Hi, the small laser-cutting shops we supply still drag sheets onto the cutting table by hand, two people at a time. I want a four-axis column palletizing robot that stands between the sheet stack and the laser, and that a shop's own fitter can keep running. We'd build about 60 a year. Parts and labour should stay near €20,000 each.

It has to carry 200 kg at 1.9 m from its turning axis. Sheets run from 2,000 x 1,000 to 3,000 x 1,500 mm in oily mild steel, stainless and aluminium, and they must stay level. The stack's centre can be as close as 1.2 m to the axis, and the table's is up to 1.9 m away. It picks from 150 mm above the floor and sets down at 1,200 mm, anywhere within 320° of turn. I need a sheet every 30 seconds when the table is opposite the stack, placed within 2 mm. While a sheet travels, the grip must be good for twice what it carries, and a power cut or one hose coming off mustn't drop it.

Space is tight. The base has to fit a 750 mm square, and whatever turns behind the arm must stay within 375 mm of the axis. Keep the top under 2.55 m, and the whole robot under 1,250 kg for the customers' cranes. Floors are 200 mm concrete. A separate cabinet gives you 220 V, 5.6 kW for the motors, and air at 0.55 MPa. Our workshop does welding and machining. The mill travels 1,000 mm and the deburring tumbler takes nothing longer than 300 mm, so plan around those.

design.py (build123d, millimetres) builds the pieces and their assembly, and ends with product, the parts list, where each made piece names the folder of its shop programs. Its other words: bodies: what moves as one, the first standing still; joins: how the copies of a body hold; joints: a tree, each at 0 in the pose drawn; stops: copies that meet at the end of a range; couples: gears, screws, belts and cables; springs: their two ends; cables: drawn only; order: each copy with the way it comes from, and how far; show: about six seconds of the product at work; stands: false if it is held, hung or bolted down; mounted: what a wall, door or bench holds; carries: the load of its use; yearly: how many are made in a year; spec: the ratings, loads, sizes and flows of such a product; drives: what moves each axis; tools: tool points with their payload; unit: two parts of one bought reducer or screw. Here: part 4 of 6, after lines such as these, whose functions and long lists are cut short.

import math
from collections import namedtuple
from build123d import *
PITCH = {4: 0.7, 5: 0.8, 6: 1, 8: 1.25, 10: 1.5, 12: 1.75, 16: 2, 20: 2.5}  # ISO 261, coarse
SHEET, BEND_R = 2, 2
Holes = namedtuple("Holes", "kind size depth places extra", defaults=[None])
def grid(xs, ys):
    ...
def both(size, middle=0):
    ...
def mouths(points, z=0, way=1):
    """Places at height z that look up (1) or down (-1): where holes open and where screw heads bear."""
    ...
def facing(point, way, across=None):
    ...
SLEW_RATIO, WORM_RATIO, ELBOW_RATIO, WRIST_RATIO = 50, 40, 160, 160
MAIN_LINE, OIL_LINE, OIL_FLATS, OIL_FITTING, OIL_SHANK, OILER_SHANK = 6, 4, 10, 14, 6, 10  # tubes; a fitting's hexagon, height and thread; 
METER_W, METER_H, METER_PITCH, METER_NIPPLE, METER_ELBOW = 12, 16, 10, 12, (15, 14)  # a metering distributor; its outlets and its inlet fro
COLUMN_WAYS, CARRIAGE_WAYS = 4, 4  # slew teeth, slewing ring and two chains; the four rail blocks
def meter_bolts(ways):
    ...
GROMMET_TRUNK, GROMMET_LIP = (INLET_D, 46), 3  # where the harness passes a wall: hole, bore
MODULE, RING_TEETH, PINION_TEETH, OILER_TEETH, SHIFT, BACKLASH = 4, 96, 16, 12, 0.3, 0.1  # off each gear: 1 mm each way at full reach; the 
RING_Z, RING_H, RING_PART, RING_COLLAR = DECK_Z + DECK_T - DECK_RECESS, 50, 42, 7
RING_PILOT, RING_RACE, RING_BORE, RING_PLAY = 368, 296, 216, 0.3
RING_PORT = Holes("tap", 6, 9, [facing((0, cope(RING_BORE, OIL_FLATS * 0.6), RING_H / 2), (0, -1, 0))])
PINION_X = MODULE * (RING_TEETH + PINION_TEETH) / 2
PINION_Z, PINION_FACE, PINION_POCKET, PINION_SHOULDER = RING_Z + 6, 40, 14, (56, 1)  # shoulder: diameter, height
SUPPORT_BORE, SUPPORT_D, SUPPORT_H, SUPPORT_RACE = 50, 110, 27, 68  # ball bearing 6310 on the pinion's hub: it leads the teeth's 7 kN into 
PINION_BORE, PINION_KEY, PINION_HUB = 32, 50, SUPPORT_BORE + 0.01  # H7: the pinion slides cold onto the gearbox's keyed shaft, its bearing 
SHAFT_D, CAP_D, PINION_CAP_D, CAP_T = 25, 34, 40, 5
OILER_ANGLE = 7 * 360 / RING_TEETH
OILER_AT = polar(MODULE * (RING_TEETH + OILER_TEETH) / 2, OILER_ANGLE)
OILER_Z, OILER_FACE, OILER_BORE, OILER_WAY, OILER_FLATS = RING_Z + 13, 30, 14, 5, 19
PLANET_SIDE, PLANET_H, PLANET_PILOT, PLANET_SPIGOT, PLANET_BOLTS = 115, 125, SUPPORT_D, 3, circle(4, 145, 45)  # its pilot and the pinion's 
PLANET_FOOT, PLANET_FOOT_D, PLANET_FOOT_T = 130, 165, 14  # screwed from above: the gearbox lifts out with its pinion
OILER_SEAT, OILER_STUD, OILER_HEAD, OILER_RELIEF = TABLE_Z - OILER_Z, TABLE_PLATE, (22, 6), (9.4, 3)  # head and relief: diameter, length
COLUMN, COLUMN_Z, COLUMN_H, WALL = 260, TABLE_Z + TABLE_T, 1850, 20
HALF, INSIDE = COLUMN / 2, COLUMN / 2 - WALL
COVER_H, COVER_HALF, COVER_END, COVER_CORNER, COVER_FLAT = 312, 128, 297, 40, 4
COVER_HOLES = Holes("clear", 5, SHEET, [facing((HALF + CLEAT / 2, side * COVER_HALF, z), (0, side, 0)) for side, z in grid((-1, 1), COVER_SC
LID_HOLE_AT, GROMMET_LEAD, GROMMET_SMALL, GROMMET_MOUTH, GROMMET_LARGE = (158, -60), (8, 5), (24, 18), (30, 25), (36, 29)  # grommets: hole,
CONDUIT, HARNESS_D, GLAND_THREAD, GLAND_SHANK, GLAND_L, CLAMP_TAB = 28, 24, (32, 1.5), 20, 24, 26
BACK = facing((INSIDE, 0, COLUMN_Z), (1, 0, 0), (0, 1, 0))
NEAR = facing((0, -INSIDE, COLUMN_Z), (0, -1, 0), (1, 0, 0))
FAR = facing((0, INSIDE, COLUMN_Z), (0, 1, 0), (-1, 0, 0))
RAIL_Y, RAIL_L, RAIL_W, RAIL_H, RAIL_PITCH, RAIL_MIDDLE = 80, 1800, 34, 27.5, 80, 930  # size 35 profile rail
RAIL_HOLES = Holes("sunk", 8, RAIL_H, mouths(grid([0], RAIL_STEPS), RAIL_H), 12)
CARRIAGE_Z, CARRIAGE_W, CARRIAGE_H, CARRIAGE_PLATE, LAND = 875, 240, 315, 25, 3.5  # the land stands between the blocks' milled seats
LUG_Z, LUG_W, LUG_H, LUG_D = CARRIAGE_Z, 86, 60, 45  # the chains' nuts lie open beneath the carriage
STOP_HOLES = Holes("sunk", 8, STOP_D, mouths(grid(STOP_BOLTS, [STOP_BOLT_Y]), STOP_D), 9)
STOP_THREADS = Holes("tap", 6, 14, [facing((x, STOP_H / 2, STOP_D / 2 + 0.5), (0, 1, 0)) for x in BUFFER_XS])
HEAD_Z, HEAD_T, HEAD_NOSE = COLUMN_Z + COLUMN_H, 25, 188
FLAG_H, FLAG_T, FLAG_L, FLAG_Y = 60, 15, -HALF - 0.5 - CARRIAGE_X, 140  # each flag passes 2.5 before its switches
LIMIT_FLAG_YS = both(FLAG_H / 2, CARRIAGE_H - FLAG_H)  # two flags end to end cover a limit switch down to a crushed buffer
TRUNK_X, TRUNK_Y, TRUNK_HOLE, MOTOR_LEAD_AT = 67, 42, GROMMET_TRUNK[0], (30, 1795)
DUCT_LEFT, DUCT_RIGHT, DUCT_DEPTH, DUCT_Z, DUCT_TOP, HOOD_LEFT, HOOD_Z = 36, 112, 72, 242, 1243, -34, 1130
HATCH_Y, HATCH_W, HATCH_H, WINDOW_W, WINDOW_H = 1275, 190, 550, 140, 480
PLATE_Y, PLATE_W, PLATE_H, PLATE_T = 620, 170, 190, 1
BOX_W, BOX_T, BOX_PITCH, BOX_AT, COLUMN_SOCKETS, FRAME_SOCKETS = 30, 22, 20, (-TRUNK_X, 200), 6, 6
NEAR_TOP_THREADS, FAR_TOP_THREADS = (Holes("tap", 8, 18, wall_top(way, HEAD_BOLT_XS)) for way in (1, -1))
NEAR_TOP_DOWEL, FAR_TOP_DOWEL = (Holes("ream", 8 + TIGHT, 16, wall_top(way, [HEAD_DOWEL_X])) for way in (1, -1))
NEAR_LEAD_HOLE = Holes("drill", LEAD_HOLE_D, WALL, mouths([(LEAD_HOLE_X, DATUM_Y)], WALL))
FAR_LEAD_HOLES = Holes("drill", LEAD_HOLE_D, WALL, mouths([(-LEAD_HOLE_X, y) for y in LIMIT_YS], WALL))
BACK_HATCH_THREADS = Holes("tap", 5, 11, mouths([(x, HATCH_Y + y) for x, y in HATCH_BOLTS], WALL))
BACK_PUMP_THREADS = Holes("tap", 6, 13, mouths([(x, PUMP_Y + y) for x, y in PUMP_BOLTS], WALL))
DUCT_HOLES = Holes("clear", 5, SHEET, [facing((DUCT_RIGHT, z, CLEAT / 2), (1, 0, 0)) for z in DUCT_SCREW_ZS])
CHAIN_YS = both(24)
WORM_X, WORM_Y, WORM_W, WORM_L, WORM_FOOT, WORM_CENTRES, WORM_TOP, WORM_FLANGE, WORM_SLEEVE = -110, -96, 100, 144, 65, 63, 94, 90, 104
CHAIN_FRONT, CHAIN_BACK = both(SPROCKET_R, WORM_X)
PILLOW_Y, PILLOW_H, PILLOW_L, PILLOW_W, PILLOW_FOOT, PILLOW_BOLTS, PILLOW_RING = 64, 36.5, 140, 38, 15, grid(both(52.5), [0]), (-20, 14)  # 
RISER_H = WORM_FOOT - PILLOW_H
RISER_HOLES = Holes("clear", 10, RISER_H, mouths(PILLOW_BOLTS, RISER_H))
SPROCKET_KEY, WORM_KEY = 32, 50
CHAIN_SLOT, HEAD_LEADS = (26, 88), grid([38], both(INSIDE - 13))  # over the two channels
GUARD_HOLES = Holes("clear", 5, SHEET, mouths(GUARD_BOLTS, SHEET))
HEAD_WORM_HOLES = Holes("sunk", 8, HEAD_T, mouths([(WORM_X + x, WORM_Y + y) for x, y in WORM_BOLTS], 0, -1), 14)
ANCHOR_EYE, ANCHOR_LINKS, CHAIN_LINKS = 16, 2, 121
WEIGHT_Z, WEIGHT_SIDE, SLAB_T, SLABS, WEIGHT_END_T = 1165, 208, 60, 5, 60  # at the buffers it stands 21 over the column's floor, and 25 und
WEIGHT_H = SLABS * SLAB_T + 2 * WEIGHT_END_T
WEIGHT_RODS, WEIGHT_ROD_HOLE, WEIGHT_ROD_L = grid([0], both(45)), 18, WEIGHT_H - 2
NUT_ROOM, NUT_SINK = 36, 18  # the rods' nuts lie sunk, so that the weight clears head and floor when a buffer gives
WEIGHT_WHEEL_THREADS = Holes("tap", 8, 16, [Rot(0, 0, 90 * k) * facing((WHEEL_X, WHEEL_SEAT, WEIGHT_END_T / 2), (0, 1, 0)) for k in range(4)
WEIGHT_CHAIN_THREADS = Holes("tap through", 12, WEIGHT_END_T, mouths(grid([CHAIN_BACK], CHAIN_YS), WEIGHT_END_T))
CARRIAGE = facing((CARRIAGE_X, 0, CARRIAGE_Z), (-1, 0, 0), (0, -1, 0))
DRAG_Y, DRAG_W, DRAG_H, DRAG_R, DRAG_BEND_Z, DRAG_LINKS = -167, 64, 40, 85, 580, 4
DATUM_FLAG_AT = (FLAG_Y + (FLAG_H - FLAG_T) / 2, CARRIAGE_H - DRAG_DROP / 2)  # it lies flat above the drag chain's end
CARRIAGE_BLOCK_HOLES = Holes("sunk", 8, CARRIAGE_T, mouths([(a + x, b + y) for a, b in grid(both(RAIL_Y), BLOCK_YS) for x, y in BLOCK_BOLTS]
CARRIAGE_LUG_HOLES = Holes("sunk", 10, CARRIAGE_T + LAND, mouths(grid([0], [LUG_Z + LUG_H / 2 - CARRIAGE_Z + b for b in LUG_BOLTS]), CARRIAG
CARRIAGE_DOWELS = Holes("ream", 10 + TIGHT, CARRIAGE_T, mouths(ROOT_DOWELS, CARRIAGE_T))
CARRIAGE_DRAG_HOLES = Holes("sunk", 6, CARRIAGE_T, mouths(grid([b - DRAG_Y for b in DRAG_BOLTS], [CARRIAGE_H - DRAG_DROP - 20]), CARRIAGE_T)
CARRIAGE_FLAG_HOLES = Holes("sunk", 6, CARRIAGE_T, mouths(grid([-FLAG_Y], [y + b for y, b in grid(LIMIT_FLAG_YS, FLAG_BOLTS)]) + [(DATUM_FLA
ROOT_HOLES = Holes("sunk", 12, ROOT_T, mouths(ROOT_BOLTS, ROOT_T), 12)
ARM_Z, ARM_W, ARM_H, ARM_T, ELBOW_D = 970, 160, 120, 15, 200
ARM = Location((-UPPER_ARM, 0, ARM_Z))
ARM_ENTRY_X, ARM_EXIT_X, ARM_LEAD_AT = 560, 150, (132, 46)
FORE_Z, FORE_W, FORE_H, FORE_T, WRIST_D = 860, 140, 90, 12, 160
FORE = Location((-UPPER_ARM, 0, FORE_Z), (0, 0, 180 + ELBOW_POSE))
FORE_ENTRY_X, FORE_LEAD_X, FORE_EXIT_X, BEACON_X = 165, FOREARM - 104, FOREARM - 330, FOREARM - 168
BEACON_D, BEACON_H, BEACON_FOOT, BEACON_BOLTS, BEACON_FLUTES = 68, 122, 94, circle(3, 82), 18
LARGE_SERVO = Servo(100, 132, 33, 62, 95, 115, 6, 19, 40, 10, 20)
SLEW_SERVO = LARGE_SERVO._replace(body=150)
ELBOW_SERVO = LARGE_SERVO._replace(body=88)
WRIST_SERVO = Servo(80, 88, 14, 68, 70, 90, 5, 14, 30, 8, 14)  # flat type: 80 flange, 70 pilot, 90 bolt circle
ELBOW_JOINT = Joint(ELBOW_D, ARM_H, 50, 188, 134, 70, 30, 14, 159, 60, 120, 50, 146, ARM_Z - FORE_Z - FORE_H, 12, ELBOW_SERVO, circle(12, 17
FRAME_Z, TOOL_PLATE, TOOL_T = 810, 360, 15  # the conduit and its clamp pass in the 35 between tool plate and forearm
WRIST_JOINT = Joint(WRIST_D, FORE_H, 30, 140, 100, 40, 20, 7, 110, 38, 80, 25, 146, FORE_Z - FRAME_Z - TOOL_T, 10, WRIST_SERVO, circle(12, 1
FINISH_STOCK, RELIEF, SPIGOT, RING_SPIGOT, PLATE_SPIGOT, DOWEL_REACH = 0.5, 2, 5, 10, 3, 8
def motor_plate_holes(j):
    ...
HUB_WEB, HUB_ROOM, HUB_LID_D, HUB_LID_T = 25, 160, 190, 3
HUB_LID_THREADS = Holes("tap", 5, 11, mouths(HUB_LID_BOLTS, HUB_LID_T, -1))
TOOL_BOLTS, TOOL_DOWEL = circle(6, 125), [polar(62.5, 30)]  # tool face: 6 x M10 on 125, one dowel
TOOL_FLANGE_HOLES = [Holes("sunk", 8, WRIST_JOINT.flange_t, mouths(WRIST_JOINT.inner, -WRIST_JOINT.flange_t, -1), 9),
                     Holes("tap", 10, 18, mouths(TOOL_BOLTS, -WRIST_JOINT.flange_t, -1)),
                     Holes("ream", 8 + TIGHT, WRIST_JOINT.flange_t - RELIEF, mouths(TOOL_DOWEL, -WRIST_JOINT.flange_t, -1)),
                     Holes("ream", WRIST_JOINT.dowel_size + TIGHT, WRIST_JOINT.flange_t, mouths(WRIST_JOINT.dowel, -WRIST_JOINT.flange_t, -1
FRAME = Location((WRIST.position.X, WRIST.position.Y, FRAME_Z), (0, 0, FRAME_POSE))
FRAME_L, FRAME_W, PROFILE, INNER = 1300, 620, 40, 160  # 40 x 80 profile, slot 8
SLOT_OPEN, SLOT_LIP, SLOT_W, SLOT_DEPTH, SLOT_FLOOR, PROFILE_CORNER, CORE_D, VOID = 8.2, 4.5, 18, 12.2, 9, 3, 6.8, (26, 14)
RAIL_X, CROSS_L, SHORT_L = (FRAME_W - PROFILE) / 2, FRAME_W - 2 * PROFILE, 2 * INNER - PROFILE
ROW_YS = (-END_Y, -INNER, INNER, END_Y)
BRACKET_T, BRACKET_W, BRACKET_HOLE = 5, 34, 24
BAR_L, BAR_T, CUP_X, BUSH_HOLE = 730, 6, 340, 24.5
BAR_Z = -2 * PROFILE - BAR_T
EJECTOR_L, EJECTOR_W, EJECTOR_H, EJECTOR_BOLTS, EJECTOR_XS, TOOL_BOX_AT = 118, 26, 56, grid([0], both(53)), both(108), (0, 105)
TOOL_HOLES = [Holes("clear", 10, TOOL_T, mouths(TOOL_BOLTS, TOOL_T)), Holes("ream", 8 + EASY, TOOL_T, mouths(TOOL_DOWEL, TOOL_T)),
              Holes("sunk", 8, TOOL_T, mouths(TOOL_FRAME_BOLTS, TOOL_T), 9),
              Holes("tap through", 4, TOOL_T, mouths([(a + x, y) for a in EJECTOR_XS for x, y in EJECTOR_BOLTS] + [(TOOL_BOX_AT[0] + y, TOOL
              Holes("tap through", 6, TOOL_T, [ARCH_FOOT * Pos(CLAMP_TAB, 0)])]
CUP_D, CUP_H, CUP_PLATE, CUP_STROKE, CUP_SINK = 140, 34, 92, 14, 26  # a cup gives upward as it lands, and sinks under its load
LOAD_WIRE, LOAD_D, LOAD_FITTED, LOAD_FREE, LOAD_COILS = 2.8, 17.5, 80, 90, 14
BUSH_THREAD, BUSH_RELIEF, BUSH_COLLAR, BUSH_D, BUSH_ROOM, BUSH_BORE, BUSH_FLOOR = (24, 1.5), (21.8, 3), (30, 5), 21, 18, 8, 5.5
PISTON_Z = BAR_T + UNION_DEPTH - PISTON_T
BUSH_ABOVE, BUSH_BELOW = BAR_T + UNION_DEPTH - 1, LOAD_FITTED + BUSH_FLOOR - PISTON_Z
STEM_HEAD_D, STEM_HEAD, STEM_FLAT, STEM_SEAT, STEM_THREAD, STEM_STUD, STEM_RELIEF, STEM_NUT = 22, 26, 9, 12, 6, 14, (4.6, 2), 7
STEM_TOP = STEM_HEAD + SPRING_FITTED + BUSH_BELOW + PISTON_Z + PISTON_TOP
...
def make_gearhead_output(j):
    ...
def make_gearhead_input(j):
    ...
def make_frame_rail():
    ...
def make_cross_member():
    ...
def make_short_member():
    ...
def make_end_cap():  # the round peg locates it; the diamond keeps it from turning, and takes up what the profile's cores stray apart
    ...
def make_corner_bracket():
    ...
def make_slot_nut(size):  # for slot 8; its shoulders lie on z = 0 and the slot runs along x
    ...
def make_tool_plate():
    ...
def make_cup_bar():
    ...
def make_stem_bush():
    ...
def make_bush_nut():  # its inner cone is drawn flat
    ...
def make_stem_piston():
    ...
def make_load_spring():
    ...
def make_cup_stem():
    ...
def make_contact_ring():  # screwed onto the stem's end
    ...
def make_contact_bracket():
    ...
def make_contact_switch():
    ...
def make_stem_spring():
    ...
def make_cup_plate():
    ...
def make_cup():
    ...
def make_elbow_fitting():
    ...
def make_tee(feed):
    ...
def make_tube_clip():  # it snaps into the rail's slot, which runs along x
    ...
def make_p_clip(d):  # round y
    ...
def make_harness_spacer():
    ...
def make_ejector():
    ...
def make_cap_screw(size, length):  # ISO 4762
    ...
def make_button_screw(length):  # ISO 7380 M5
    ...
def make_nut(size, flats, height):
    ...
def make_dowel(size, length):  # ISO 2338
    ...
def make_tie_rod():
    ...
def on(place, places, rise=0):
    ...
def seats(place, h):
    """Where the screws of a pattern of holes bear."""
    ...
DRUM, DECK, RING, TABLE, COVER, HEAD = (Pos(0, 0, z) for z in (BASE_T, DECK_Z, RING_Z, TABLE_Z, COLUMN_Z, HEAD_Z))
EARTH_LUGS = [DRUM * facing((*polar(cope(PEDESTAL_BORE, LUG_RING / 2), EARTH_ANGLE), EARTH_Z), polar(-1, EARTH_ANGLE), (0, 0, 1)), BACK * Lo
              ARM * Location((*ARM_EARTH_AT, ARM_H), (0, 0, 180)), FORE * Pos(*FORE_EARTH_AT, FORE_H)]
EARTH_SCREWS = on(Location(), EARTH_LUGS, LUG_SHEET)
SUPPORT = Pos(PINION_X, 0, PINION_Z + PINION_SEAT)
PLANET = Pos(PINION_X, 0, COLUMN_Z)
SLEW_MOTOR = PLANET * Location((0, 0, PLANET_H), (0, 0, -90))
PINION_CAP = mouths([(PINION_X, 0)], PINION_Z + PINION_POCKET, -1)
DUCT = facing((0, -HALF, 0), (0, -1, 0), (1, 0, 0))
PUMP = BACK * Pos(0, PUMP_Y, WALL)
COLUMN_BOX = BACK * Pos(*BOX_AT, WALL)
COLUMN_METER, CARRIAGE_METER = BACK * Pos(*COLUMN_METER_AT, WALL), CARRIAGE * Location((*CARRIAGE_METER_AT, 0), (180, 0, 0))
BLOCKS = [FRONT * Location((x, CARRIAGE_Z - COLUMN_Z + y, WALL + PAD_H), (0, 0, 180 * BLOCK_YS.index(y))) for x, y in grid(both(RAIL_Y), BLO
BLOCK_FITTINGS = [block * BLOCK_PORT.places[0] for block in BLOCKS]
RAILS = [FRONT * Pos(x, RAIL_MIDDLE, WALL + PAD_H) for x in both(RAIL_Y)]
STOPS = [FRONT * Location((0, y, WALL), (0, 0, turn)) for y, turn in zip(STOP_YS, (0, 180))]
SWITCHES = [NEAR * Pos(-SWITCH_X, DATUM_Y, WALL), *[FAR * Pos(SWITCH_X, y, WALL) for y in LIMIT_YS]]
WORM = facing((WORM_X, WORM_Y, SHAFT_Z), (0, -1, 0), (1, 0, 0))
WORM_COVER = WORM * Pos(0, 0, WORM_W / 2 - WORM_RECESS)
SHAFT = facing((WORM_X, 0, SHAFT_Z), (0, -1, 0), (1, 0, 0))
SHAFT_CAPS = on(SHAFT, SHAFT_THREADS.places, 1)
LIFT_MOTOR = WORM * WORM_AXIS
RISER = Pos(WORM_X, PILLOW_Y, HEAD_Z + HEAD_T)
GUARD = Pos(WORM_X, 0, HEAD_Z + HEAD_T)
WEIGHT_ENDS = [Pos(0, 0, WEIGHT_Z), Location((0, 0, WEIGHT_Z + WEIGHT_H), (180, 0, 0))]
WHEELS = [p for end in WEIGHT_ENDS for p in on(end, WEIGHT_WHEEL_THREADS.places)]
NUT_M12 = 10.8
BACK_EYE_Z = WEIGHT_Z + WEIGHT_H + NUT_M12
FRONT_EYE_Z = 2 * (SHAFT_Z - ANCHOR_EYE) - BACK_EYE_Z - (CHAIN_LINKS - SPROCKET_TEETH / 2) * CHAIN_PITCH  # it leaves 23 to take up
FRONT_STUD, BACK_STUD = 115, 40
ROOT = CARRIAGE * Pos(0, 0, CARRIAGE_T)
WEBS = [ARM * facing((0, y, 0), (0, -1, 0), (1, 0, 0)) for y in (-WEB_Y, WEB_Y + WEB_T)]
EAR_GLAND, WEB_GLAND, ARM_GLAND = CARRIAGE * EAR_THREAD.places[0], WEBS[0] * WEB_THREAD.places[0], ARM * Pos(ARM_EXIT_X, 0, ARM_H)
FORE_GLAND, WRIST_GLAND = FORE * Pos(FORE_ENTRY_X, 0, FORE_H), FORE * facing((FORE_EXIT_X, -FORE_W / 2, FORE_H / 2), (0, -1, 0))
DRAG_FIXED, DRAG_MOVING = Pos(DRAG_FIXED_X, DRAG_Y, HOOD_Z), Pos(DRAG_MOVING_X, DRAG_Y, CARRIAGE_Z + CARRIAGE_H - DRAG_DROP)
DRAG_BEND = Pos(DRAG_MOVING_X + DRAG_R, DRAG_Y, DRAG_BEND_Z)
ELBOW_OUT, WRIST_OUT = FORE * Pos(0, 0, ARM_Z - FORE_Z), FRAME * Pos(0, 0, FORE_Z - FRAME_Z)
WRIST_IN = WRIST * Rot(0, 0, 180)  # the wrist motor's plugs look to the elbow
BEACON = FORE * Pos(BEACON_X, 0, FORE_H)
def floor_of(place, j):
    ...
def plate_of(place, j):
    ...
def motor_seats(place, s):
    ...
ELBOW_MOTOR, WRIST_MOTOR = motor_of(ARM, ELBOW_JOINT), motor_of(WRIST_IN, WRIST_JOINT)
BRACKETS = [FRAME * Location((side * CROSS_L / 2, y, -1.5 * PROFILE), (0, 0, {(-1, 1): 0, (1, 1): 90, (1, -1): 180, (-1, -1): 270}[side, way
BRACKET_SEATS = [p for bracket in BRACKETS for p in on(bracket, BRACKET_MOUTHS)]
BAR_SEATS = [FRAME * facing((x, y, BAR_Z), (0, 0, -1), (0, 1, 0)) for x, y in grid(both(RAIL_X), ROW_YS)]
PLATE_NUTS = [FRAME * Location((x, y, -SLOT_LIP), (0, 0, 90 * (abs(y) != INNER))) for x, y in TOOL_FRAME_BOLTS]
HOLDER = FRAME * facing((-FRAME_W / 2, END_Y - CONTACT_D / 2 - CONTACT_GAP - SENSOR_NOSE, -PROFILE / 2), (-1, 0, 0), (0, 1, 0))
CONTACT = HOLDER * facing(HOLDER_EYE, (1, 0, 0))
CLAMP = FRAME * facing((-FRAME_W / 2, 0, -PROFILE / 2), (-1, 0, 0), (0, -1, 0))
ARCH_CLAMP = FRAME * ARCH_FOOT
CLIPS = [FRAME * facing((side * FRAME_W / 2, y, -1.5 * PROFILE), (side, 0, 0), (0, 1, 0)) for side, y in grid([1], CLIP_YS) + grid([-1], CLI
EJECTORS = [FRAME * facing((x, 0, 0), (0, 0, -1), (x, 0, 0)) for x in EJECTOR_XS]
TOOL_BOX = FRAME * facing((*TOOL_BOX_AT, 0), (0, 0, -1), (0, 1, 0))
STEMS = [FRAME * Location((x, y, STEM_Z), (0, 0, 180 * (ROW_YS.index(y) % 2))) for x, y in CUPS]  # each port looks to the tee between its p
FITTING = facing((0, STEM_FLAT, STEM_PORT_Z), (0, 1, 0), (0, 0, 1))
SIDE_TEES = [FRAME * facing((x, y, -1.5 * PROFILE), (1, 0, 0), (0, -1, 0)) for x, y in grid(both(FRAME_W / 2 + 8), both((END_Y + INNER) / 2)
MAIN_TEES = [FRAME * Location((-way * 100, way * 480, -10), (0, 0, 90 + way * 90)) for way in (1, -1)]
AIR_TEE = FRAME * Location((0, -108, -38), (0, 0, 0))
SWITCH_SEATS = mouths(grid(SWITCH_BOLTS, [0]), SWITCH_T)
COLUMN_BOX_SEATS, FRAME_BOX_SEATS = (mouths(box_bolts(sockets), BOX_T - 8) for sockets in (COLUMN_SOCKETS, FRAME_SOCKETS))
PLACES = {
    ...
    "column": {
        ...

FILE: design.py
        "Slew cover": [COVER], "Slew cover lid": [COVER * Pos(0, 0, COVER_H)], "Cover screw": seats(COVER, COVER_HOLES),
        "Rail": RAILS, "Rail screw": [p for rail in RAILS for p in seats(rail, RAIL_HOLES)],
        "Stop block": STOPS, "Stop screw": [p for stop in STOPS for p in seats(stop, STOP_HOLES)], "Buffer": [p for stop in STOPS for p in on(stop, STOP_THREADS.places)],
        "Lift switch": SWITCHES, "Switch screw": [p for switch in SWITCHES for p in on(switch, SWITCH_SEATS)],
        "Column sensor box": [COLUMN_BOX], "Column box screw": on(COLUMN_BOX, COLUMN_BOX_SEATS),
        "Head dowel": on(NEAR, NEAR_TOP_DOWEL.places, -12) + on(FAR, FAR_TOP_DOWEL.places, -12),
        "Head plate": [HEAD], "Head screw": on(NEAR, NEAR_TOP_THREADS.places, HEAD_T) + on(FAR, FAR_TOP_THREADS.places, HEAD_T),
        "Worm gearbox case": [WORM], "Worm gearbox cover": [WORM_COVER], "Worm gearbox seal": [WORM_COVER], "Worm gearbox cover screw": on(WORM_COVER, mouths(WORM_COVER_BOLTS, WORM_RECESS - 4)),
        "Worm gearbox plug": [WORM * Pos(*WORM_PLUG_AT, WORM_W / 2)], "Worm gearbox screw": seats(HEAD, HEAD_WORM_HOLES),
        "Riser": [RISER], "Pillow block housing": [RISER * Pos(0, 0, RISER_H)], "Pillow block screw": on(RISER, RISER_HOLES.places, PILLOW_FOOT),
        "Lift motor case": [LIFT_MOTOR], "Lift motor screw": motor_seats(LIFT_MOTOR, LARGE_SERVO),
        "Chain guard": [GUARD], "Guard screw": seats(GUARD, GUARD_HOLES),
        "Hatch": [BACK * Pos(0, HATCH_Y, WALL)], "Hatch screw": on(BACK, BACK_HATCH_THREADS.places, SHEET), "Rating plate": [BACK * Pos(0, PLATE_Y, WALL)],
        "Pump head": [PUMP], "Pump tank": [PUMP], "Pump cap": [PUMP * facing((PUMP_FILLER[0], PUMP_DECK[1] / 2, PUMP_FILLER[1]), (0, 1, 0))], "Pump screw": on(BACK, BACK_PUMP_THREADS.places, 4),
        "Cable duct": [DUCT], "Duct hood": [DUCT], "Hood grommet": on(DUCT, HOOD_MOUTH.places), "Duct screw": seats(DUCT, DUCT_HOLES),
        "Drag chain fixed end": [DRAG_FIXED], "Fixed end screw": seats(DRAG_FIXED, DRAG_FIXED_HOLES), "Fixed end nut": [Pos(x, -HALF - z, HOOD_Z + SHEET) for x, z in HOOD_BOLTS],
        "Column grommet": [NEAR * Pos(*MOTOR_LEAD_AT, WALL), *on(HEAD, mouths(HEAD_LEADS, HEAD_T)), COVER * Pos(*LID_HOLE_AT, COVER_H + SHEET)],
        "Harness grommet": [NEAR * Pos(TRUNK_X, TRUNK_Y, WALL), BACK * Pos(-TRUNK_X, TRUNK_Y, WALL)], "Switch grommet": on(NEAR, NEAR_LEAD_HOLE.places) + on(FAR, FAR_LEAD_HOLES.places),
    },
    "slew pinion": {"Slew gearbox output": [PLANET], "Pinion": [Pos(PINION_X, 0, PINION_Z)], "Pinion bearing inner": [SUPPORT], "Pinion cap": PINION_CAP, "Pinion screw": on(Location(), PINION_CAP, CAP_T)},
    "slew rotor": {"Slew gearbox input": [PLANET * Rot(0, 0, -90)], "Slew motor rotor": [SLEW_MOTOR]},
    "oiler": {"Oiler gear": [Location((*OILER_AT, OILER_Z + 0.1), (0, 0, OILER_ANGLE))]},
    "head shaft": {
        "Head shaft": [SHAFT], "Sprocket": [SHAFT * Pos(0, 0, y) for y in CHAIN_YS], "Sprocket key": [SHAFT * Pos(0, 0, y) for y in CHAIN_YS], "Wheel key": [WORM],
        "Worm gearbox wheel": [WORM], "Pillow block ring": [SHAFT * Pos(0, 0, -PILLOW_Y)], "Shaft cap": SHAFT_CAPS, "Shaft screw": on(Location(), SHAFT_CAPS, CAP_T),
    },
    "lift rotor": {"Worm gearbox worm": [LIFT_MOTOR], "Lift motor rotor": [LIFT_MOTOR]},
    "counterweight": {
        "Weight end": WEIGHT_ENDS, "Weight slab": [Pos(0, 0, WEIGHT_Z + WEIGHT_END_T + SLAB_T * k) for k in range(SLABS)],
        "Tie rod": mouths(WEIGHT_RODS, WEIGHT_Z + (WEIGHT_H + WEIGHT_ROD_L) / 2), "Tie rod nut": mouths(WEIGHT_RODS, WEIGHT_Z + NUT_SINK, -1) + mouths(WEIGHT_RODS, WEIGHT_Z + WEIGHT_H - NUT_SINK),
        "Guide wheel": on(Location(), WHEELS, 0.15), "Wheel screw": WHEELS,
        "Weight chain end": mouths(grid([CHAIN_BACK], CHAIN_YS), BACK_EYE_Z), "Weight chain nut": mouths(grid([CHAIN_BACK], CHAIN_YS), WEIGHT_Z + WEIGHT_H),
    },
    "drag chain bend": {"Drag chain bend": [DRAG_BEND]},

    "upper arm": {
        "Rail block": BLOCKS, "Block oil fitting": BLOCK_FITTINGS,
        "Carriage distributor": [CARRIAGE_METER], "Carriage distributor screw": on(CARRIAGE_METER, mouths(meter_bolts(CARRIAGE_WAYS), METER_H)),
        "Arm earth lug": EARTH_LUGS[2:3], "Arm earth screw": EARTH_SCREWS[2:3],
        "Carriage plate": [CARRIAGE], "Block screw": seats(CARRIAGE, CARRIAGE_BLOCK_HOLES),
        "Chain lug": [CARRIAGE * Pos(0, LUG_Z + LUG_H / 2 - CARRIAGE_Z, -LAND - LUG_D)], "Lug screw": seats(CARRIAGE, CARRIAGE_LUG_HOLES),
        "Carriage chain end": mouths(grid([CHAIN_FRONT], CHAIN_YS), FRONT_EYE_Z),
        "Upper chain nut": mouths(grid([CHAIN_FRONT], CHAIN_YS), LUG_Z, -1), "Lower chain nut": mouths(grid([CHAIN_FRONT], CHAIN_YS), LUG_Z - NUT_M12, -1),
        "Switch flag": [*[CARRIAGE * Pos(-FLAG_Y, y, -FLAG_L) for y in LIMIT_FLAG_YS], CARRIAGE * Location((*DATUM_FLAG_AT, -FLAG_L), (0, 0, 90))], "Flag screw": seats(CARRIAGE, CARRIAGE_FLAG_HOLES),
        "Drag chain moving end": [DRAG_MOVING], "Moving end screw": seats(CARRIAGE, CARRIAGE_DRAG_HOLES),
        "Root plate": [ROOT], "Root screw": seats(ROOT, ROOT_HOLES), "Root dowel": on(CARRIAGE, CARRIAGE_DOWELS.places, -15),
        "Arm top": [ARM * Pos(0, 0, ARM_H - ARM_T)], "Arm bottom": [ARM],
        "Arm side": [ARM * Location((0, side * (ARM_W - ARM_T) / 2, ARM_H / 2), (90 - 90 * side, 0, 0)) for side in (-1, 1)],
        "Arm web": WEBS, "Arm conduit gland": [EAR_GLAND, WEB_GLAND, ARM_GLAND],
        "Elbow housing": [ARM], "Elbow bearing outer": [ARM], "Elbow bearing screw": seats(ARM, roller_holes(ELBOW_JOINT)[0]),
        "Elbow gearhead case": [floor_of(ARM, ELBOW_JOINT)], "Elbow gearhead screw": seats(floor_of(ARM, ELBOW_JOINT), gearhead_holes(ELBOW_JOINT)[0]),
        "Elbow motor plate": [plate_of(ARM, ELBOW_JOINT)], "Elbow plate screw": seats(plate_of(ARM, ELBOW_JOINT), motor_plate_holes(ELBOW_JOINT)[0]),
        "Elbow motor case": [ELBOW_MOTOR], "Elbow motor screw": motor_seats(ELBOW_MOTOR, ELBOW_SERVO),
        "Arm conduit grommet": on(ARM, mouths([(ARM_ENTRY_X, 0)], 0, -1)), "Arm lead grommet": [ARM * Pos(*ARM_LEAD_AT, ARM_H)],
    },
    "elbow rotor": {"Elbow gearhead input": [floor_of(ARM, ELBOW_JOINT)], "Elbow motor rotor": [ELBOW_MOTOR]},
    "forearm": {
        "Elbow bearing inner": [ELBOW_OUT], "Elbow shim": [ELBOW_OUT * Pos(0, 0, ELBOW_JOINT.ring_h - 1)], "Elbow gearhead output": [floor_of(ELBOW_OUT, ELBOW_JOINT)], "Elbow flange": [ELBOW_OUT],
        "Forearm hub": [FORE], "Hub screw": on(FORE, mouths(ELBOW_JOINT.inner, FORE_H - HUB_WEB, -1)), "Hub dowel": on(ELBOW_OUT, mouths(ELBOW_JOINT.dowel, ELBOW_JOINT.ring_h - 1 + DOWEL_REACH, -1)),
        "Hub lid": [FORE], "Hub lid screw": on(FORE, HUB_LID_THREADS.places, HUB_LID_T),
        "Forearm top": [FORE * Pos(0, 0, FORE_H - FORE_T)], "Forearm bottom": [FORE],
        "Forearm near side": [FORE * Pos(0, (FORE_W - FORE_T) / 2, FORE_H / 2)], "Forearm far side": [FORE * Pos(0, (FORE_T - FORE_W) / 2, FORE_H / 2)],
        "Wrist housing": [WRIST_IN], "Wrist bearing outer": [WRIST_IN], "Wrist bearing screw": seats(WRIST_IN, roller_holes(WRIST_JOINT)[0]),
        "Wrist gearhead case": [floor_of(WRIST_IN, WRIST_JOINT)], "Wrist gearhead screw": seats(floor_of(WRIST_IN, WRIST_JOINT), gearhead_holes(WRIST_JOINT)[0]),
        "Wrist motor plate": [plate_of(WRIST_IN, WRIST_JOINT)], "Wrist plate screw": seats(plate_of(WRIST_IN, WRIST_JOINT), motor_plate_holes(WRIST_JOINT)[0]),
        "Wrist motor case": [WRIST_MOTOR], "Wrist motor screw": motor_seats(WRIST_MOTOR, WRIST_SERVO),
        "Beacon grommet": [BEACON], "Beacon base": [BEACON], "Beacon lens": [BEACON], "Beacon screw": on(BEACON, mouths(BEACON_BOLTS, 12)),
        "Conduit gland": [WRIST_GLAND, FORE_GLAND], "Forearm lead grommet": [FORE * Pos(FORE_LEAD_X, 0, FORE_H)],
        "Forearm earth lug": EARTH_LUGS[3:], "Forearm earth screw": EARTH_SCREWS[3:],
    },
    "wrist rotor": {"Wrist gearhead input": [floor_of(WRIST_IN, WRIST_JOINT)], "Wrist motor rotor": [WRIST_MOTOR]},
    "frame": {
        "Wrist bearing inner": [WRIST_OUT], "Wrist shim": [WRIST_OUT * Pos(0, 0, WRIST_JOINT.ring_h - 1)], "Wrist gearhead output": [floor_of(WRIST_OUT, WRIST_JOINT)], "Tool flange": [WRIST_OUT], "Flange screw": seats(WRIST_OUT, TOOL_FLANGE_HOLES[0]),
        "Flange dowel": on(WRIST_OUT, mouths(WRIST_JOINT.dowel, WRIST_JOINT.ring_h - 1 + DOWEL_REACH, -1)),
        "Tool plate": [FRAME], "Tool screw": on(FRAME, mouths(TOOL_BOLTS, 0, -1)), "Tool dowel": on(FRAME, mouths(TOOL_DOWEL, TOOL_T - 12)),
        "Frame rail": [FRAME * facing((x, 0, -PROFILE), (0, 1, 0), (1, 0, 0)) for x in both(RAIL_X)],
        "Cross member": [FRAME * facing((0, y, -PROFILE), (1, 0, 0), (0, 1, 0)) for y in ROW_YS],
        "Short member": [FRAME * facing((x, 0, -PROFILE), (0, 1, 0), (1, 0, 0)) for x in both(INNER)],
        "End cap": [FRAME * facing((x, y, -PROFILE), (0, y, 0), (1, 0, 0)) for x, y in grid(both(RAIL_X), both(FRAME_L / 2))],
        "Corner bracket": BRACKETS, "Bracket screw": BRACKET_SEATS, "Bracket nut": on(Location(), BRACKET_SEATS, -BRACKET_T - SLOT_LIP),
        "Plate screw": seats(FRAME, TOOL_HOLES[2]), "Plate nut": PLATE_NUTS,
        "Cup bar": [FRAME * Pos(0, y, BAR_Z) for y in ROW_YS], "Bar screw": BAR_SEATS, "Bar nut": on(Location(), BAR_SEATS, -BAR_T - SLOT_LIP),
        "Stem bush": on(FRAME, mouths(CUPS, BAR_Z)), "Bush nut": on(FRAME, mouths(CUPS, BAR_Z + BAR_T)), "Stem spring": on(FRAME, mouths(CUPS, STEM_Z + STEM_HEAD)),
        "Load spring": on(FRAME, mouths(CUPS, BAR_Z + PISTON_Z - LOAD_FITTED)), "Tube clip": CLIPS,
        "Conduit clamp": [CLAMP, ARCH_CLAMP], "Clamp screw": [clamp * Pos(CLAMP_TAB, 0, SHEET) for clamp in (CLAMP, ARCH_CLAMP)], "Clamp nut": [CLAMP * Pos(CLAMP_TAB, 0, -SLOT_LIP)],
        "Ejector": EJECTORS, "Ejector screw": [p for ejector in EJECTORS for p in on(ejector, mouths(EJECTOR_BOLTS, 12))],
        "Frame sensor box": [TOOL_BOX], "Frame box screw": on(TOOL_BOX, FRAME_BOX_SEATS),
        "Contact bracket": [HOLDER], "Contact screw": seats(HOLDER, HOLDER_HOLES), "Contact nut": on(HOLDER, HOLDER_HOLES.places, -SHEET - SLOT_LIP),
        "Contact switch": [CONTACT], "Switch nut": on(CONTACT, mouths([(0, 0)], SHEET / 2) + mouths([(0, 0)], -SHEET / 2, -1)),
        "Tee": SIDE_TEES + MAIN_TEES, "Air tee": [AIR_TEE],  # each hangs in its three tubes
    },
}
STEM_PARTS = {"Cup stem": Location(), "Stem nut": Pos(0, 0, STEM_TOP), "Cup plate": Location(), "Cup": Location(), "Cup fitting": FITTING}
AT = {name: places for body in PLACES.values() for name, places in body.items()} | {name: [stem * place for stem in STEMS] for name, place in STEM_PARTS.items()}
AT["Stem piston"] = on(FRAME, mouths(CUPS, BAR_Z + PISTON_Z))
AT["Contact ring"] = [AT["Stem nut"][CONTACT_CUP - 1] * Pos(0, 0, STEM_NUT)]

CAP_SCREWS = {  # ISO 4762, class 12.9, set with medium threadlocker (the earth screws dry): thread, length
    "Earth screw": (6, 12), "Connector screw": (5, 16), "Ring screw": (12, 50), "Dog screw": (6, 30), "Turntable screw": (12, 45), "Slew gearbox screw": (8, 35), "Slew motor screw": (6, 20), "Pinion screw": (8, 20),
    "Rail screw": (8, 35), "Stop screw": (8, 25), "Switch screw": (4, 20), "Column box screw": (4, 20), "Head screw": (8, 40), "Worm gearbox screw": (8, 25), "Pillow block screw": (10, 60),
    "Lift motor screw": (6, 20), "Shaft screw": (8, 20), "Pump screw": (6, 12), "Fixed end screw": (5, 20), "Block screw": (8, 20), "Lug screw": (10, 30), "Flag screw": (6, 25),
    "Moving end screw": (6, 25), "Root screw": (12, 25), "Elbow bearing screw": (8, 35), "Elbow gearhead screw": (8, 70), "Elbow plate screw": (6, 16), "Elbow motor screw": (6, 20),
    "Hub screw": (10, 90), "Wrist bearing screw": (6, 20), "Wrist gearhead screw": (6, 40), "Wrist plate screw": (5, 16), "Wrist motor screw": (5, 16), "Beacon screw": (4, 20),
    "Flange screw": (8, 60), "Tool screw": (10, 30), "Bracket screw": (8, 16), "Plate screw": (8, 16), "Bar screw": (8, 16), "Ejector screw": (4, 20), "Frame box screw": (4, 25), "Contact screw": (4, 12),
    "Column screw": (10, 40), "Column distributor screw": (4, 25), "Carriage distributor screw": (4, 25), "Column earth screw": (6, 12), "Arm earth screw": (6, 12), "Forearm earth screw": (6, 12), "Clamp screw": (6, 12),
    "Band screw": (5, 20), "Hub band screw": (5, 25), "Harness screw": (6, 40),
}
BUTTON_SCREWS = {"Cover screw": 10, "Guard screw": 10, "Hatch screw": 10, "Duct screw": 10, "Hub lid screw": 10, "Hand cover screw": 10, "Skirt screw": 40, "Tray screw": 10}  # ISO 7380 M5: length
NUTS = {  # standard, thread, flats, height
    "Fixed end nut": ("ISO4032 M5", 5, 8, 4.7), "Hub band nut": ("ISO4032 M5", 5, 8, 4.7), "Tie rod nut": ("ISO4032 M16", 16, 24, 14.8), "Weight chain nut": ("ISO4032 M12", 12, 18, NUT_M12), "Upper chain nut": ("ISO4032 M12", 12, 18, NUT_M12),
    "Lower chain nut": ("ISO4032 M12", 12, 18, NUT_M12), "Chain oiler nut": ("ISO4032 M6", 6, 10, 5.2), "Stem nut": ("ISO7040 M6", STEM_THREAD, 10, STEM_NUT),
}
DOWELS = {"Head dowel": (8, 24), "Root dowel": (10, 30), "Column dowel": (10, 30), "Hub dowel": (ELBOW_JOINT.dowel_size, 80), "Flange dowel": (WRIST_JOINT.dowel_size, 45), "Tool dowel": (8, 24)}


def placed(name, piece):
    return [place * piece for place in AT[name]]


def fastener(name):
    if name in CAP_SCREWS:
        return placed(name, make_cap_screw(*CAP_SCREWS[name]))
    if name in BUTTON_SCREWS:
        return placed(name, make_button_screw(BUTTON_SCREWS[name]))
    return placed(name, make_nut(*NUTS[name][1:]) if name in NUTS else make_dowel(*DOWELS[name]))


if __name__ == "__main__":
    assembly = Compound(children=[
        *placed("Base plate", make_base_plate()),  # Base plate
        *placed("Pedestal", make_pedestal()),  # Pedestal
        *placed("Drum", make_drum()),  # Drum
        *placed("Deck", make_deck()),  # Deck
        *placed("Pedestal grommet", make_grommet(*GROMMET_TRUNK)),  # Pedestal grommet
        *placed("Base rib", make_base_rib()),  # Base rib
        *placed("Base gusset", make_base_gusset()),  # Base gusset
        *placed("Base connector", make_base_connector()),  # Base connector
        *fastener("Connector screw"),  # Connector screw
        *placed("Earth lug", make_earth_lug()),  # Earth lug
        *fastener("Earth screw"),  # Earth screw
        *placed("Hand cover", make_hand_cover()),  # Hand cover
        *fastener("Hand cover screw"),  # Hand cover screw
        *placed("Slewing ring outer", make_ring_outer()),  # Slewing ring outer
        *fastener("Ring screw"),  # Ring screw
        *placed("Slew dog", make_slew_dog()),  # Slew dog
        *fastener("Dog screw"),  # Dog screw
        *placed("Cable tray", make_cable_tray()),  # Cable tray
        *fastener("Tray screw"),  # Tray screw
        *placed("Band clamp", make_band_clamp()),  # Band clamp
        *fastener("Band screw"),  # Band screw
        *placed("Cable hub", make_cable_hub()),  # Cable hub
        *placed("Hub band clamp", make_band_clamp()),  # Hub band clamp
        *fastener("Hub band screw"),  # Hub band screw
        *fastener("Hub band nut"),  # Hub band nut
        *placed("Turntable", make_turntable()),  # Turntable
        *placed("Skirt", make_skirt()),  # Skirt
        *fastener("Skirt screw"),  # Skirt screw
        *placed("Slewing ring inner", make_ring_inner()),  # Slewing ring inner
        *fastener("Turntable screw"),  # Turntable screw
        *placed("Column front", make_column_front()),  # Column front
        *placed("Column back", make_column_back()),  # Column back
        *placed("Column near side", make_column_near_side()),  # Column near side
        *placed("Column far side", make_column_far_side()),  # Column far side
        *fastener("Column screw"),  # Column screw
        *fastener("Column dowel"),  # Column dowel
        *placed("Lower rail pad", make_lower_rail_pad()),  # Lower rail pad
        *placed("Upper rail pad", make_upper_rail_pad()),  # Upper rail pad
        *placed("Column floor", make_column_floor()),  # Column floor
        *placed("Lead channel", make_lead_channel()),  # Lead channel
        *placed("Column earth lug", make_earth_lug()),  # Column earth lug
        *fastener("Column earth screw"),  # Column earth screw
        *placed("Cleat", make_cleat()),  # Cleat
        *placed("Slew gearbox case", make_planetary_case()),  # Slew gearbox case
        *fastener("Slew gearbox screw"),  # Slew gearbox screw
        *placed("Pinion bearing outer", make_support_outer()),  # Pinion bearing outer
        *placed("Slew motor case", make_servo_case(SLEW_SERVO)),  # Slew motor case
        *fastener("Slew motor screw"),  # Slew motor screw
        *placed("Oiler axle", make_oiler_axle()),  # Oiler axle
        *placed("Slew switch", make_slew_switch()),  # Slew switch
        *placed("Slew cover", make_slew_cover()),  # Slew cover
        *placed("Slew cover lid", make_slew_cover_lid()),  # Slew cover lid
        *fastener("Cover screw"),  # Cover screw
        *placed("Rail", make_rail()),  # Rail
        *fastener("Rail screw"),  # Rail screw
        *placed("Stop block", make_stop_block()),  # Stop block
        *fastener("Stop screw"),  # Stop screw
        *placed("Buffer", make_buffer()),  # Buffer
        *placed("Lift switch", make_block_switch()),  # Lift switch
        *fastener("Switch screw"),  # Switch screw
        *placed("Column sensor box", make_sensor_box(COLUMN_SOCKETS)),  # Column sensor box
        *fastener("Column box screw"),  # Column box screw
        *fastener("Head dowel"),  # Head dowel
        *placed("Head plate", make_head_plate()),  # Head plate
        *fastener("Head screw"),  # Head screw
        *placed("Worm gearbox case", make_worm_case()),  # Worm gearbox case
        *placed("Worm gearbox cover", make_worm_cover()),  # Worm gearbox cover
        *placed("Worm gearbox cover screw", make_worm_cover_screw()),  # Worm gearbox cover screw
        *placed("Worm gearbox seal", make_worm_seal()),  # Worm gearbox seal
        *placed("Worm gearbox plug", make_worm_plug()),  # Worm gearbox plug
        *fastener("Worm gearbox screw"),  # Worm gearbox screw
        *placed("Riser", make_riser()),  # Riser
        *placed("Pillow block housing", make_pillow_housing()),  # Pillow block housing
        *fastener("Pillow block screw"),  # Pillow block screw
        *placed("Lift motor case", make_servo_case(LARGE_SERVO)),  # Lift motor case
        *fastener("Lift motor screw"),  # Lift motor screw
        *placed("Chain guard", make_chain_guard()),  # Chain guard
        *fastener("Guard screw"),  # Guard screw
        *placed("Hatch", make_hatch()),  # Hatch
        *fastener("Hatch screw"),  # Hatch screw
        *placed("Rating plate", make_rating_plate()),  # Rating plate
        *placed("Pump head", make_pump_head()),  # Pump head
        *placed("Pump tank", make_pump_tank()),  # Pump tank
        *placed("Pump cap", make_pump_cap()),  # Pump cap
        *fastener("Pump screw"),  # Pump screw
        *placed("Column distributor", make_distributor(COLUMN_WAYS, tee=True)),  # Column distributor
        *fastener("Column distributor screw"),  # Column distributor screw
        *placed("Slew oil fitting", make_oil_fitting()),  # Slew oil fitting
        *placed("Chain oiler", make_oil_fitting(OILER_SHANK)),  # Chain oiler
        *fastener("Chain oiler nut"),  # Chain oiler nut
        *placed("Cable duct", make_cable_duct()),  # Cable duct
        *placed("Harness spacer", make_harness_spacer()),  # Harness spacer
        *placed("Harness clamp", make_p_clip(HARNESS_D)),  # Harness clamp
        *fastener("Harness screw"),  # Harness screw
        *placed("Hood grommet", make_grommet(*GROMMET_MOUTH)),  # Hood grommet
        *placed("Duct hood", make_duct_hood()),  # Duct hood
        *fastener("Duct screw"),  # Duct screw
        *placed("Drag chain fixed end", make_drag_fixed_end()),  # Drag chain fixed end
        *fastener("Fixed end screw"),  # Fixed end screw
        *fastener("Fixed end nut"),  # Fixed end nut
        *placed("Column grommet", make_grommet(*GROMMET_SMALL)),  # Column grommet
        *placed("Harness grommet", make_grommet(*GROMMET_TRUNK)),  # Harness grommet
        *placed("Switch grommet", make_grommet(*GROMMET_LEAD)),  # Switch grommet
        *placed("Slew gearbox output", make_planetary_output()),  # Slew gearbox output
        *placed("Pinion", make_pinion()),  # Pinion
        *placed("Pinion bearing inner", make_support_inner()),  # Pinion bearing inner
        *placed("Pinion cap", make_pinion_cap()),  # Pinion cap
        *fastener("Pinion screw"),  # Pinion screw
        *placed("Slew gearbox input", make_planetary_input()),  # Slew gearbox input
        *placed("Slew motor rotor", make_servo_rotor(SLEW_SERVO)),  # Slew motor rotor
        *placed("Oiler gear", make_oiler_gear()),  # Oiler gear
        *placed("Head shaft", make_head_shaft()),  # Head shaft
        *placed("Sprocket", make_sprocket()),  # Sprocket
        *placed("Sprocket key", make_key(SPROCKET_KEY)),  # Sprocket key
        *placed("Wheel key", make_key(WORM_KEY)),  # Wheel key
        *placed("Worm gearbox wheel", make_worm_wheel()),  # Worm gearbox wheel
        *placed("Pillow block ring", make_pillow_ring()),  # Pillow block ring
        *placed("Shaft cap", make_shaft_cap()),  # Shaft cap
        *fastener("Shaft screw"),  # Shaft screw
        *placed("Worm gearbox worm", make_worm()),  # Worm gearbox worm
        *placed("Lift motor rotor", make_servo_rotor(LARGE_SERVO)),  # Lift motor rotor
        *placed("Weight end", make_weight_end()),  # Weight end
        *placed("Weight slab", make_weight_slab()),  # Weight slab
        *placed("Tie rod", make_tie_rod()),  # Tie rod
        *fastener("Tie rod nut"),  # Tie rod nut
        *placed("Guide wheel", make_guide_wheel()),  # Guide wheel
        *placed("Wheel screw", make_shoulder_screw()),  # Wheel screw
        *placed("Weight chain end", make_chain_end(BACK_STUD)),  # Weight chain end
        *fastener("Weight chain nut"),  # Weight chain nut
        *placed("Drag chain bend", make_drag_bend()),  # Drag chain bend
        *placed("Rail block", make_rail_block()),  # Rail block
        *placed("Block oil fitting", make_oil_fitting()),  # Block oil fitting
        *placed("Carriage distributor", make_distributor(CARRIAGE_WAYS)),  # Carriage distributor
        *fastener("Carriage distributor screw"),  # Carriage distributor screw
        *placed("Carriage plate", make_carriage_plate()),  # Carriage plate
        *fastener("Block screw"),  # Block screw
        *placed("Chain lug", make_chain_lug()),  # Chain lug
        *fastener("Lug screw"),  # Lug screw
        *placed("Carriage chain end", make_chain_end(FRONT_STUD)),  # Carriage chain end
        *fastener("Upper chain nut"),  # Upper chain nut
        *fastener("Lower chain nut"),  # Lower chain nut
        *placed("Switch flag", make_switch_flag()),  # Switch flag
        *fastener("Flag screw"),  # Flag screw
        *placed("Drag chain moving end", make_drag_moving_end()),  # Drag chain moving end
        *fastener("Moving end screw"),  # Moving end screw
        *placed("Root plate", make_root_plate()),  # Root plate
        *fastener("Root screw"),  # Root screw
        *fastener("Root dowel"),  # Root dowel
        *placed("Arm top", make_arm_top()),  # Arm top
        *placed("Arm bottom", make_arm_bottom()),  # Arm bottom
        *placed("Arm side", make_arm_side()),  # Arm side
        *placed("Arm web", make_arm_web()),  # Arm web
        *placed("Elbow housing", make_elbow_housing()),  # Elbow housing
        *placed("Elbow bearing outer", make_roller_outer(ELBOW_JOINT)),  # Elbow bearing outer
        *fastener("Elbow bearing screw"),  # Elbow bearing screw
        *placed("Elbow gearhead case", make_gearhead_case(ELBOW_JOINT)),  # Elbow gearhead case
        *fastener("Elbow gearhead screw"),  # Elbow gearhead screw
        *placed("Elbow motor plate", make_elbow_motor_plate()),  # Elbow motor plate
        *fastener("Elbow plate screw"),  # Elbow plate screw
        *placed("Elbow motor case", make_servo_case(ELBOW_SERVO)),  # Elbow motor case
        *fastener("Elbow motor screw"),  # Elbow motor screw
        *placed("Arm conduit grommet", make_grommet(*GROMMET_LARGE)),  # Arm conduit grommet
        *placed("Arm conduit gland", make_conduit_gland()),  # Arm conduit gland
        *placed("Arm lead grommet", make_grommet(*GROMMET_SMALL)),  # Arm lead grommet
        *placed("Arm earth lug", make_earth_lug()),  # Arm earth lug
        *fastener("Arm earth screw"),  # Arm earth screw
        *placed("Elbow gearhead input", make_gearhead_input(ELBOW_JOINT)),  # Elbow gearhead input
        *placed("Elbow motor rotor", make_servo_rotor(ELBOW_SERVO)),  # Elbow motor rotor
        *placed("Elbow bearing inner", make_roller_inner(ELBOW_JOINT)),  # Elbow bearing inner
        *placed("Elbow shim", make_elbow_shim()),  # Elbow shim
        *placed("Elbow gearhead output", make_gearhead_output(ELBOW_JOINT)),  # Elbow gearhead output
        *placed("Elbow flange", make_elbow_flange()),  # Elbow flange
        *placed("Forearm hub", make_forearm_hub()),  # Forearm hub
        *fastener("Hub screw"),  # Hub screw
        *fastener("Hub dowel"),  # Hub dowel
        *placed("Hub lid", make_hub_lid()),  # Hub lid
        *fastener("Hub lid screw"),  # Hub lid screw
        *placed("Forearm top", make_forearm_top()),  # Forearm top
        *placed("Forearm bottom", make_forearm_bottom()),  # Forearm bottom
        *placed("Forearm near side", make_forearm_near_side()),  # Forearm near side
        *placed("Forearm far side", make_forearm_far_side()),  # Forearm far side
        *placed("Wrist housing", make_wrist_housing()),  # Wrist housing
        *placed("Wrist bearing outer", make_roller_outer(WRIST_JOINT)),  # Wrist bearing outer
        *fastener("Wrist bearing screw"),  # Wrist bearing screw
        *placed("Wrist gearhead case", make_gearhead_case(WRIST_JOINT)),  # Wrist gearhead case
        *fastener("Wrist gearhead screw"),  # Wrist gearhead screw
        *placed("Wrist motor plate", make_wrist_motor_plate()),  # Wrist motor plate
        *fastener("Wrist plate screw"),  # Wrist plate screw
        *placed("Wrist motor case", make_servo_case(WRIST_SERVO)),  # Wrist motor case
        *fastener("Wrist motor screw"),  # Wrist motor screw
        *placed("Beacon grommet", make_grommet(*GROMMET_LEAD)),  # Beacon grommet
        *placed("Beacon base", make_beacon_base()),  # Beacon base
        *placed("Beacon lens", make_beacon_lens()),  # Beacon lens
        *fastener("Beacon screw"),  # Beacon screw
        *placed("Forearm lead grommet", make_grommet(*GROMMET_SMALL)),  # Forearm lead grommet
        *placed("Conduit gland", make_conduit_gland()),  # Conduit gland
        *placed("Forearm earth lug", make_earth_lug()),  # Forearm earth lug
        *fastener("Forearm earth screw"),  # Forearm earth screw
        *placed("Wrist gearhead input", make_gearhead_input(WRIST_JOINT)),  # Wrist gearhead input
        *placed("Wrist motor rotor", make_servo_rotor(WRIST_SERVO)),  # Wrist motor rotor
        *placed("Wrist bearing inner", make_roller_inner(WRIST_JOINT)),  # Wrist bearing inner
        *placed("Wrist shim", make_wrist_shim()),  # Wrist shim
        *placed("Wrist gearhead output", make_gearhead_output(WRIST_JOINT)),  # Wrist gearhead output
        *placed("Tool flange", make_tool_flange()),  # Tool flange
        *fastener("Flange screw"),  # Flange screw
        *fastener("Flange dowel"),  # Flange dowel
        *placed("Tool plate", make_tool_plate()),  # Tool plate
        *fastener("Tool screw"),  # Tool screw
        *fastener("Tool dowel"),  # Tool dowel
        *placed("Frame rail", make_frame_rail()),  # Frame rail
        *placed("Cross member", make_cross_member()),  # Cross member
        *placed("Short member", make_short_member()),  # Short member
        *placed("End cap", make_end_cap()),  # End cap
        *placed("Corner bracket", make_corner_bracket()),  # Corner bracket
        *fastener("Bracket screw"),  # Bracket screw
        *placed("Bracket nut", make_slot_nut(8)),  # Bracket nut
        *fastener("Plate screw"),  # Plate screw
        *placed("Plate nut", make_slot_nut(8)),  # Plate nut
        *placed("Cup bar", make_cup_bar()),  # Cup bar
        *fastener("Bar screw"),  # Bar screw
        *placed("Bar nut", make_slot_nut(8)),  # Bar nut
        *placed("Stem bush", make_stem_bush()),  # Stem bush
        *placed("Bush nut", make_bush_nut()),  # Bush nut
        *placed("Stem spring", make_stem_spring()),  # Stem spring
        *placed("Load spring", make_load_spring()),  # Load spring
        *placed("Stem piston", make_stem_piston()),  # Stem piston

        *placed("Ejector", make_ejector()),  # Ejector
        *fastener("Ejector screw"),  # Ejector screw
        *placed("Frame sensor box", make_sensor_box(FRAME_SOCKETS)),  # Frame sensor box
        *fastener("Frame box screw"),  # Frame box screw
        *placed("Contact bracket", make_contact_bracket()),  # Contact bracket
        *placed("Contact switch", make_contact_switch()),  # Contact switch
        *placed("Switch nut", make_nut(SENSOR_D, *SENSOR_NUT)),  # Switch nut
        *fastener("Contact screw"),  # Contact screw
        *placed("Contact nut", make_slot_nut(4)),  # Contact nut
        *placed("Tee", make_tee(8)),  # Tee
        *placed("Air tee", make_tee(10)),  # Air tee
        *placed("Tube clip", make_tube_clip()),  # Tube clip
        *placed("Conduit clamp", make_p_clip(CONDUIT)),  # Conduit clamp
        *fastener("Clamp screw"),  # Clamp screw
        *placed("Clamp nut", make_slot_nut(6)),  # Clamp nut
        *placed("Cup stem", make_cup_stem()),  # Cup stem
        *fastener("Stem nut"),  # Stem nut
        *placed("Cup plate", make_cup_plate()),  # Cup plate
        *placed("Cup", make_cup()),  # Cup
        *placed("Cup fitting", make_elbow_fitting()),  # Cup fitting
        *placed("Contact ring", make_contact_ring()),  # Contact ring
    ])


# ================================================================ product
def copies(*names):
    """Names as they stand; a name without a number means all its copies."""
    return [copy for name in names for copy in ([f"{name}-{k + 1}" for k in range(len(AT[name]))] if name in AT else [name])]


def point(place, *at):
    return [round(v, 3) for v in (place * Pos(*at)).position]


def heading(place, *way):
    return [round(v, 5) for v in ((place * Pos(*way)).position - place.position).normalized()]


def female(*patterns):
    return [{"male": False, "d": h.size, "pitch": h.extra or PITCH[h.size], "from": point(p, 0, 0, 0), "to": point(p, 0, 0, -h.depth)} for h in patterns for p in h.places]


def male(d, pitch, start, end):
    return [{"male": True, "d": d, "pitch": pitch, "from": [0, 0, start], "to": [0, 0, end]}]


def made(material, finish, *names, **more):
    return {name: {"folder": name.lower().replace(" ", "_"), "material": material, "finish": finish, **more} for name in names}


def bought(what, material, finish, grams, threads=None):
    return {"bought": what, "material": material, "finish": finish, "grams": grams, **({"threads": threads} if threads else {})}


S235, DC01, C45, ALUMINIUM = "mild steel S235", "steel DC01", "steel C45", "aluminium 6061-T6"
BLACK, WHITE, ORANGE = "#1b1b1d paint", "#ecebe8 paint", "#e67c0a paint"
SLEWING_RING = f"four-point ball slewing ring {RING_BORE} x 390 x {RING_H}, outer teeth module {MODULE} x {RING_TEETH}, lip sealed"
PLANETARY = f"planetary gearbox {SLEW_RATIO}:1, frame {PLANET_SIDE}, flange {PLANET_FOOT}, 330 N m, peak 600, keyed shaft {PINION_BORE}"
SUPPORT_BEARING = f"deep groove ball bearing 6310-2RS C3, {SUPPORT_BORE} x {SUPPORT_D} x {SUPPORT_H}, static 38 kN"
WORM_BOX = f"servo worm gearbox {WORM_RATIO}:1, {WORM_CENTRES} mm centres, ground worm, 190 N m at 3000 rpm in intermittent duty, hollow output {SHAFT_D}, synthetic oil"
ELBOW_BOX = f"cycloidal reducer {ELBOW_RATIO}:1, 410 N m, peak 1020, sealed, bolted output flange"
WRIST_BOX = f"strain wave reducer {WRIST_RATIO}:1, size 32, 178 N m, peak 480, sealed, bolted output flange"
SERVO_2KW, SERVO_1KW, SERVO_600W = (f"AC servo motor 220 V {rating}, 3000 rpm, with thermal protector, 24 V holding brake and multi-turn absolute encoder" for rating in ("2 kW, 6.4 N m", "1 kW, 3.2 N m", "600 W, 1.9 N m"))
ELBOW_RING, WRIST_RING = (f"crossed roller bearing {j.bore} x {j.ring} x {j.ring_h}, full complement, bolted, sealed, static moment {moment} kN m" for j, moment in ((ELBOW_JOINT, 8.7), (WRIST_JOINT, 1.8)))
GUIDE = f"profile rail and carriages 35, low, {RAIL_L} long, 49.5 kN"
PILLOW = "pillow block bearing UCP205, shaft 25"
LUBRICATOR = "central lubrication pump 24 V 20 W, 0.8 l of fluid grease, with relief valve that vents the main line, and level switch"
LAMP = "LED warning beacon 24 V 3 W, red"
SUCKER = f"oil-grip vacuum suction cup {CUP_D} mm for sheet metal, white NBR vulcanised onto its plate, with an anti-slip tread (friction 0.5 on oiled steel), G1/4 male"
DRAG_CHAIN = f"drag chain 30 x 54, R{DRAG_R}, with its two end brackets"
CHAIN = f"roller chain 10B-2, {CHAIN_LINKS} links, 44 kN, with its M12 tension bolt"
EARTH_LUG = bought("crimp ring terminal M6, 4 mm2", "copper", "tin", 2)
OIL_CONNECTOR = bought(f"push-in fitting M6, {OIL_LINE} mm tube", "brass", "nickel", 7, male(6, PITCH[6], 0, -OIL_SHANK))
BLOCK_SWITCH = bought("inductive proximity switch 24 V, block 40 x 20 x 12, senses through its end, 5 mm range", "zinc", "nickel", 45)
COLUMN_SENSORS, FRAME_SENSORS = (bought(f"sensor and actuator box 24 V, {sockets} keyed M12 sockets, two signals each", "PBT", "dark grey plastic", 150) for sockets in (COLUMN_SOCKETS, FRAME_SOCKETS))
COLUMN_METERS, CARRIAGE_METERS = (bought(f"single-line metering distributor for fluid grease, {ways} outlets for {OIL_LINE} mm tube, with {inlet} for the {MAIN_LINE} mm main line", "aluminium", "aluminium", grams)
                                  for ways, inlet, grams in ((COLUMN_WAYS, "a tee", 60), (CARRIAGE_WAYS, "an elbow", 50)))
LEAD_GROMMET, SMALL_GROMMET, MOUTH_GROMMET, LARGE_GROMMET, TRUNK_GROMMET = (bought(f"push-in rubber grommet, hole {hole}, bore {bore}", "rubber", "black rubber", 5)
                                                                            for hole, bore in (GROMMET_LEAD, GROMMET_SMALL, GROMMET_MOUTH, GROMMET_LARGE, GROMMET_TRUNK))
GLAND = bought(f"strain-relief gland M32 x 1.5, long thread, for corrugated conduit {CONDUIT}, with an insert that clamps the leads", "PA6", "black plastic", 20, male(*GLAND_THREAD, 0, -GLAND_SHANK))


def slot_nut(size):
    return bought(f"T-slot nut for profile, slot 8, M{size}", "mild steel", "zinc steel", 13, female(Holes("tap through", size, 7.6, mouths([(0, 0)], 1.2))))


PIECES = {
    **made(S235, BLACK, "Base plate", "Pedestal", "Drum", "Base rib", "Deck", "Base gusset"),
    **made(S235, WHITE, "Turntable", "Skirt", "Column front", "Column back", "Column near side", "Column far side", "Lower rail pad", "Upper rail pad", "Column floor", "Lead channel", "Cleat", "Head plate"),
    **made(DC01, WHITE, "Slew cover", "Slew cover lid", "Hatch", "Cable duct", "Duct hood"),
    **made(DC01, "#55575a paint", "Chain guard"), **made(DC01, BLACK, "Hand cover"), **made(DC01, "zinc steel", "Contact bracket"), **made(DC01, "ground steel", "Elbow shim", "Wrist shim"),
    **made("acetal (POM)", "white plastic", "Cable tray"), **made("PA12", "black plastic", "Cable hub", "Band clamp"), **made("PA12", "black plastic", "Hub band clamp", folder="band_clamp"),
    **made(S235, ORANGE, "Carriage plate", "Root plate", "Arm top", "Arm bottom", "Arm side", "Arm web", "Elbow housing", "Forearm hub", "Hub lid",
           "Forearm top", "Forearm bottom", "Forearm near side", "Forearm far side", "Wrist housing"),
    **made(S235, "grey paint", "Weight slab"), **made(S235, "grey paint", "Weight end", threads=female(WEIGHT_CHAIN_THREADS, WEIGHT_WHEEL_THREADS)),
    **made(S235, "zinc steel", "Stop block", "Riser", "Chain lug", "Switch flag", "Slew dog", "Cup bar"),
    **made(C45, "blackened steel", "Head shaft", "Sprocket", "Elbow flange", "Tool flange"),
    **made(C45, "zinc steel", "Shaft cap", "Pinion cap"), **made(C45, "zinc steel", "Contact ring", threads=female(CONTACT_THREAD)),
    **made(C45, "zinc steel", "Oiler axle", threads=male(12, PITCH[12], OILER_SEAT + OILER_RELIEF[1], OILER_SEAT + OILER_STUD)),
    **made("alloy steel 42CrMo4", "steel", "Pinion"),
    **made(ALUMINIUM, "black anodised aluminium", "Elbow motor plate", "Wrist motor plate"),
    **made("aluminium 5052-H32", "black anodised aluminium", "Rating plate"),
    **made(ALUMINIUM, "aluminium", "Tool plate"),
    **made("aluminium 6063-T6", "aluminium", "Frame rail", "Cross member", "Short member"),
    **made("acetal (POM)", "white plastic", "Guide wheel"),
    **made("brass C360", "nickel", "Stem bush", threads=male(*BUSH_THREAD, BUSH_RELIEF[1], BUSH_ABOVE)), **made("brass C360", "brass", "Stem piston"),
    **made("alloy steel 42CrMo4", "nickel", "Cup stem"),
    **made("stainless steel 304", "stainless steel", "Stem spring"), **made("spring steel", "blackened steel", "Load spring"),
    "Base connector": bought("keyed power inlet connector 220 V, supply from the cabinet: 4 x motor 25 A, 4 x encoder, 24 V, air", "aluminium", "black plastic", 450),
    "Earth lug": EARTH_LUG, "Column earth lug": EARTH_LUG, "Arm earth lug": EARTH_LUG, "Forearm earth lug": EARTH_LUG,
    "Pinion bearing outer": bought(SUPPORT_BEARING, "bearing steel", "steel", 700), "Pinion bearing inner": bought(SUPPORT_BEARING, "bearing steel", "steel", 400),
    "Slewing ring outer": bought(SLEWING_RING, "alloy steel", "steel", 12500), "Slewing ring inner": bought(SLEWING_RING, "alloy steel", "steel", 10100, female(RING_PORT)),
    "Slew gearbox case": bought(PLANETARY, "steel", "#2b2d33 paint", 5600, female(PLANET_MOTOR_THREADS)),
    "Slew gearbox output": bought(PLANETARY, "alloy steel", "steel", 2100, female(PLANET_SHAFT_THREAD)), "Slew gearbox input": bought(PLANETARY, "alloy steel", "steel", 1100),
    "Slew motor case": bought(SERVO_2KW, "aluminium", BLACK, 6000), "Slew motor rotor": bought(SERVO_2KW, "steel", "steel", 1500),
    "Lift motor case": bought(SERVO_2KW, "aluminium", BLACK, 6000), "Lift motor rotor": bought(SERVO_2KW, "steel", "steel", 1500),
    "Elbow motor case": bought(SERVO_1KW, "aluminium", BLACK, 4100), "Elbow motor rotor": bought(SERVO_1KW, "steel", "steel", 1000),
    "Wrist motor case": bought(SERVO_600W, "aluminium", BLACK, 1900), "Wrist motor rotor": bought(SERVO_600W, "steel", "steel", 600),
    "Oiler gear": bought(f"lubricating gear, module {MODULE} x {OILER_TEETH}, bore {OILER_BORE}", "polyurethane", "#c9b27a plastic", 50),
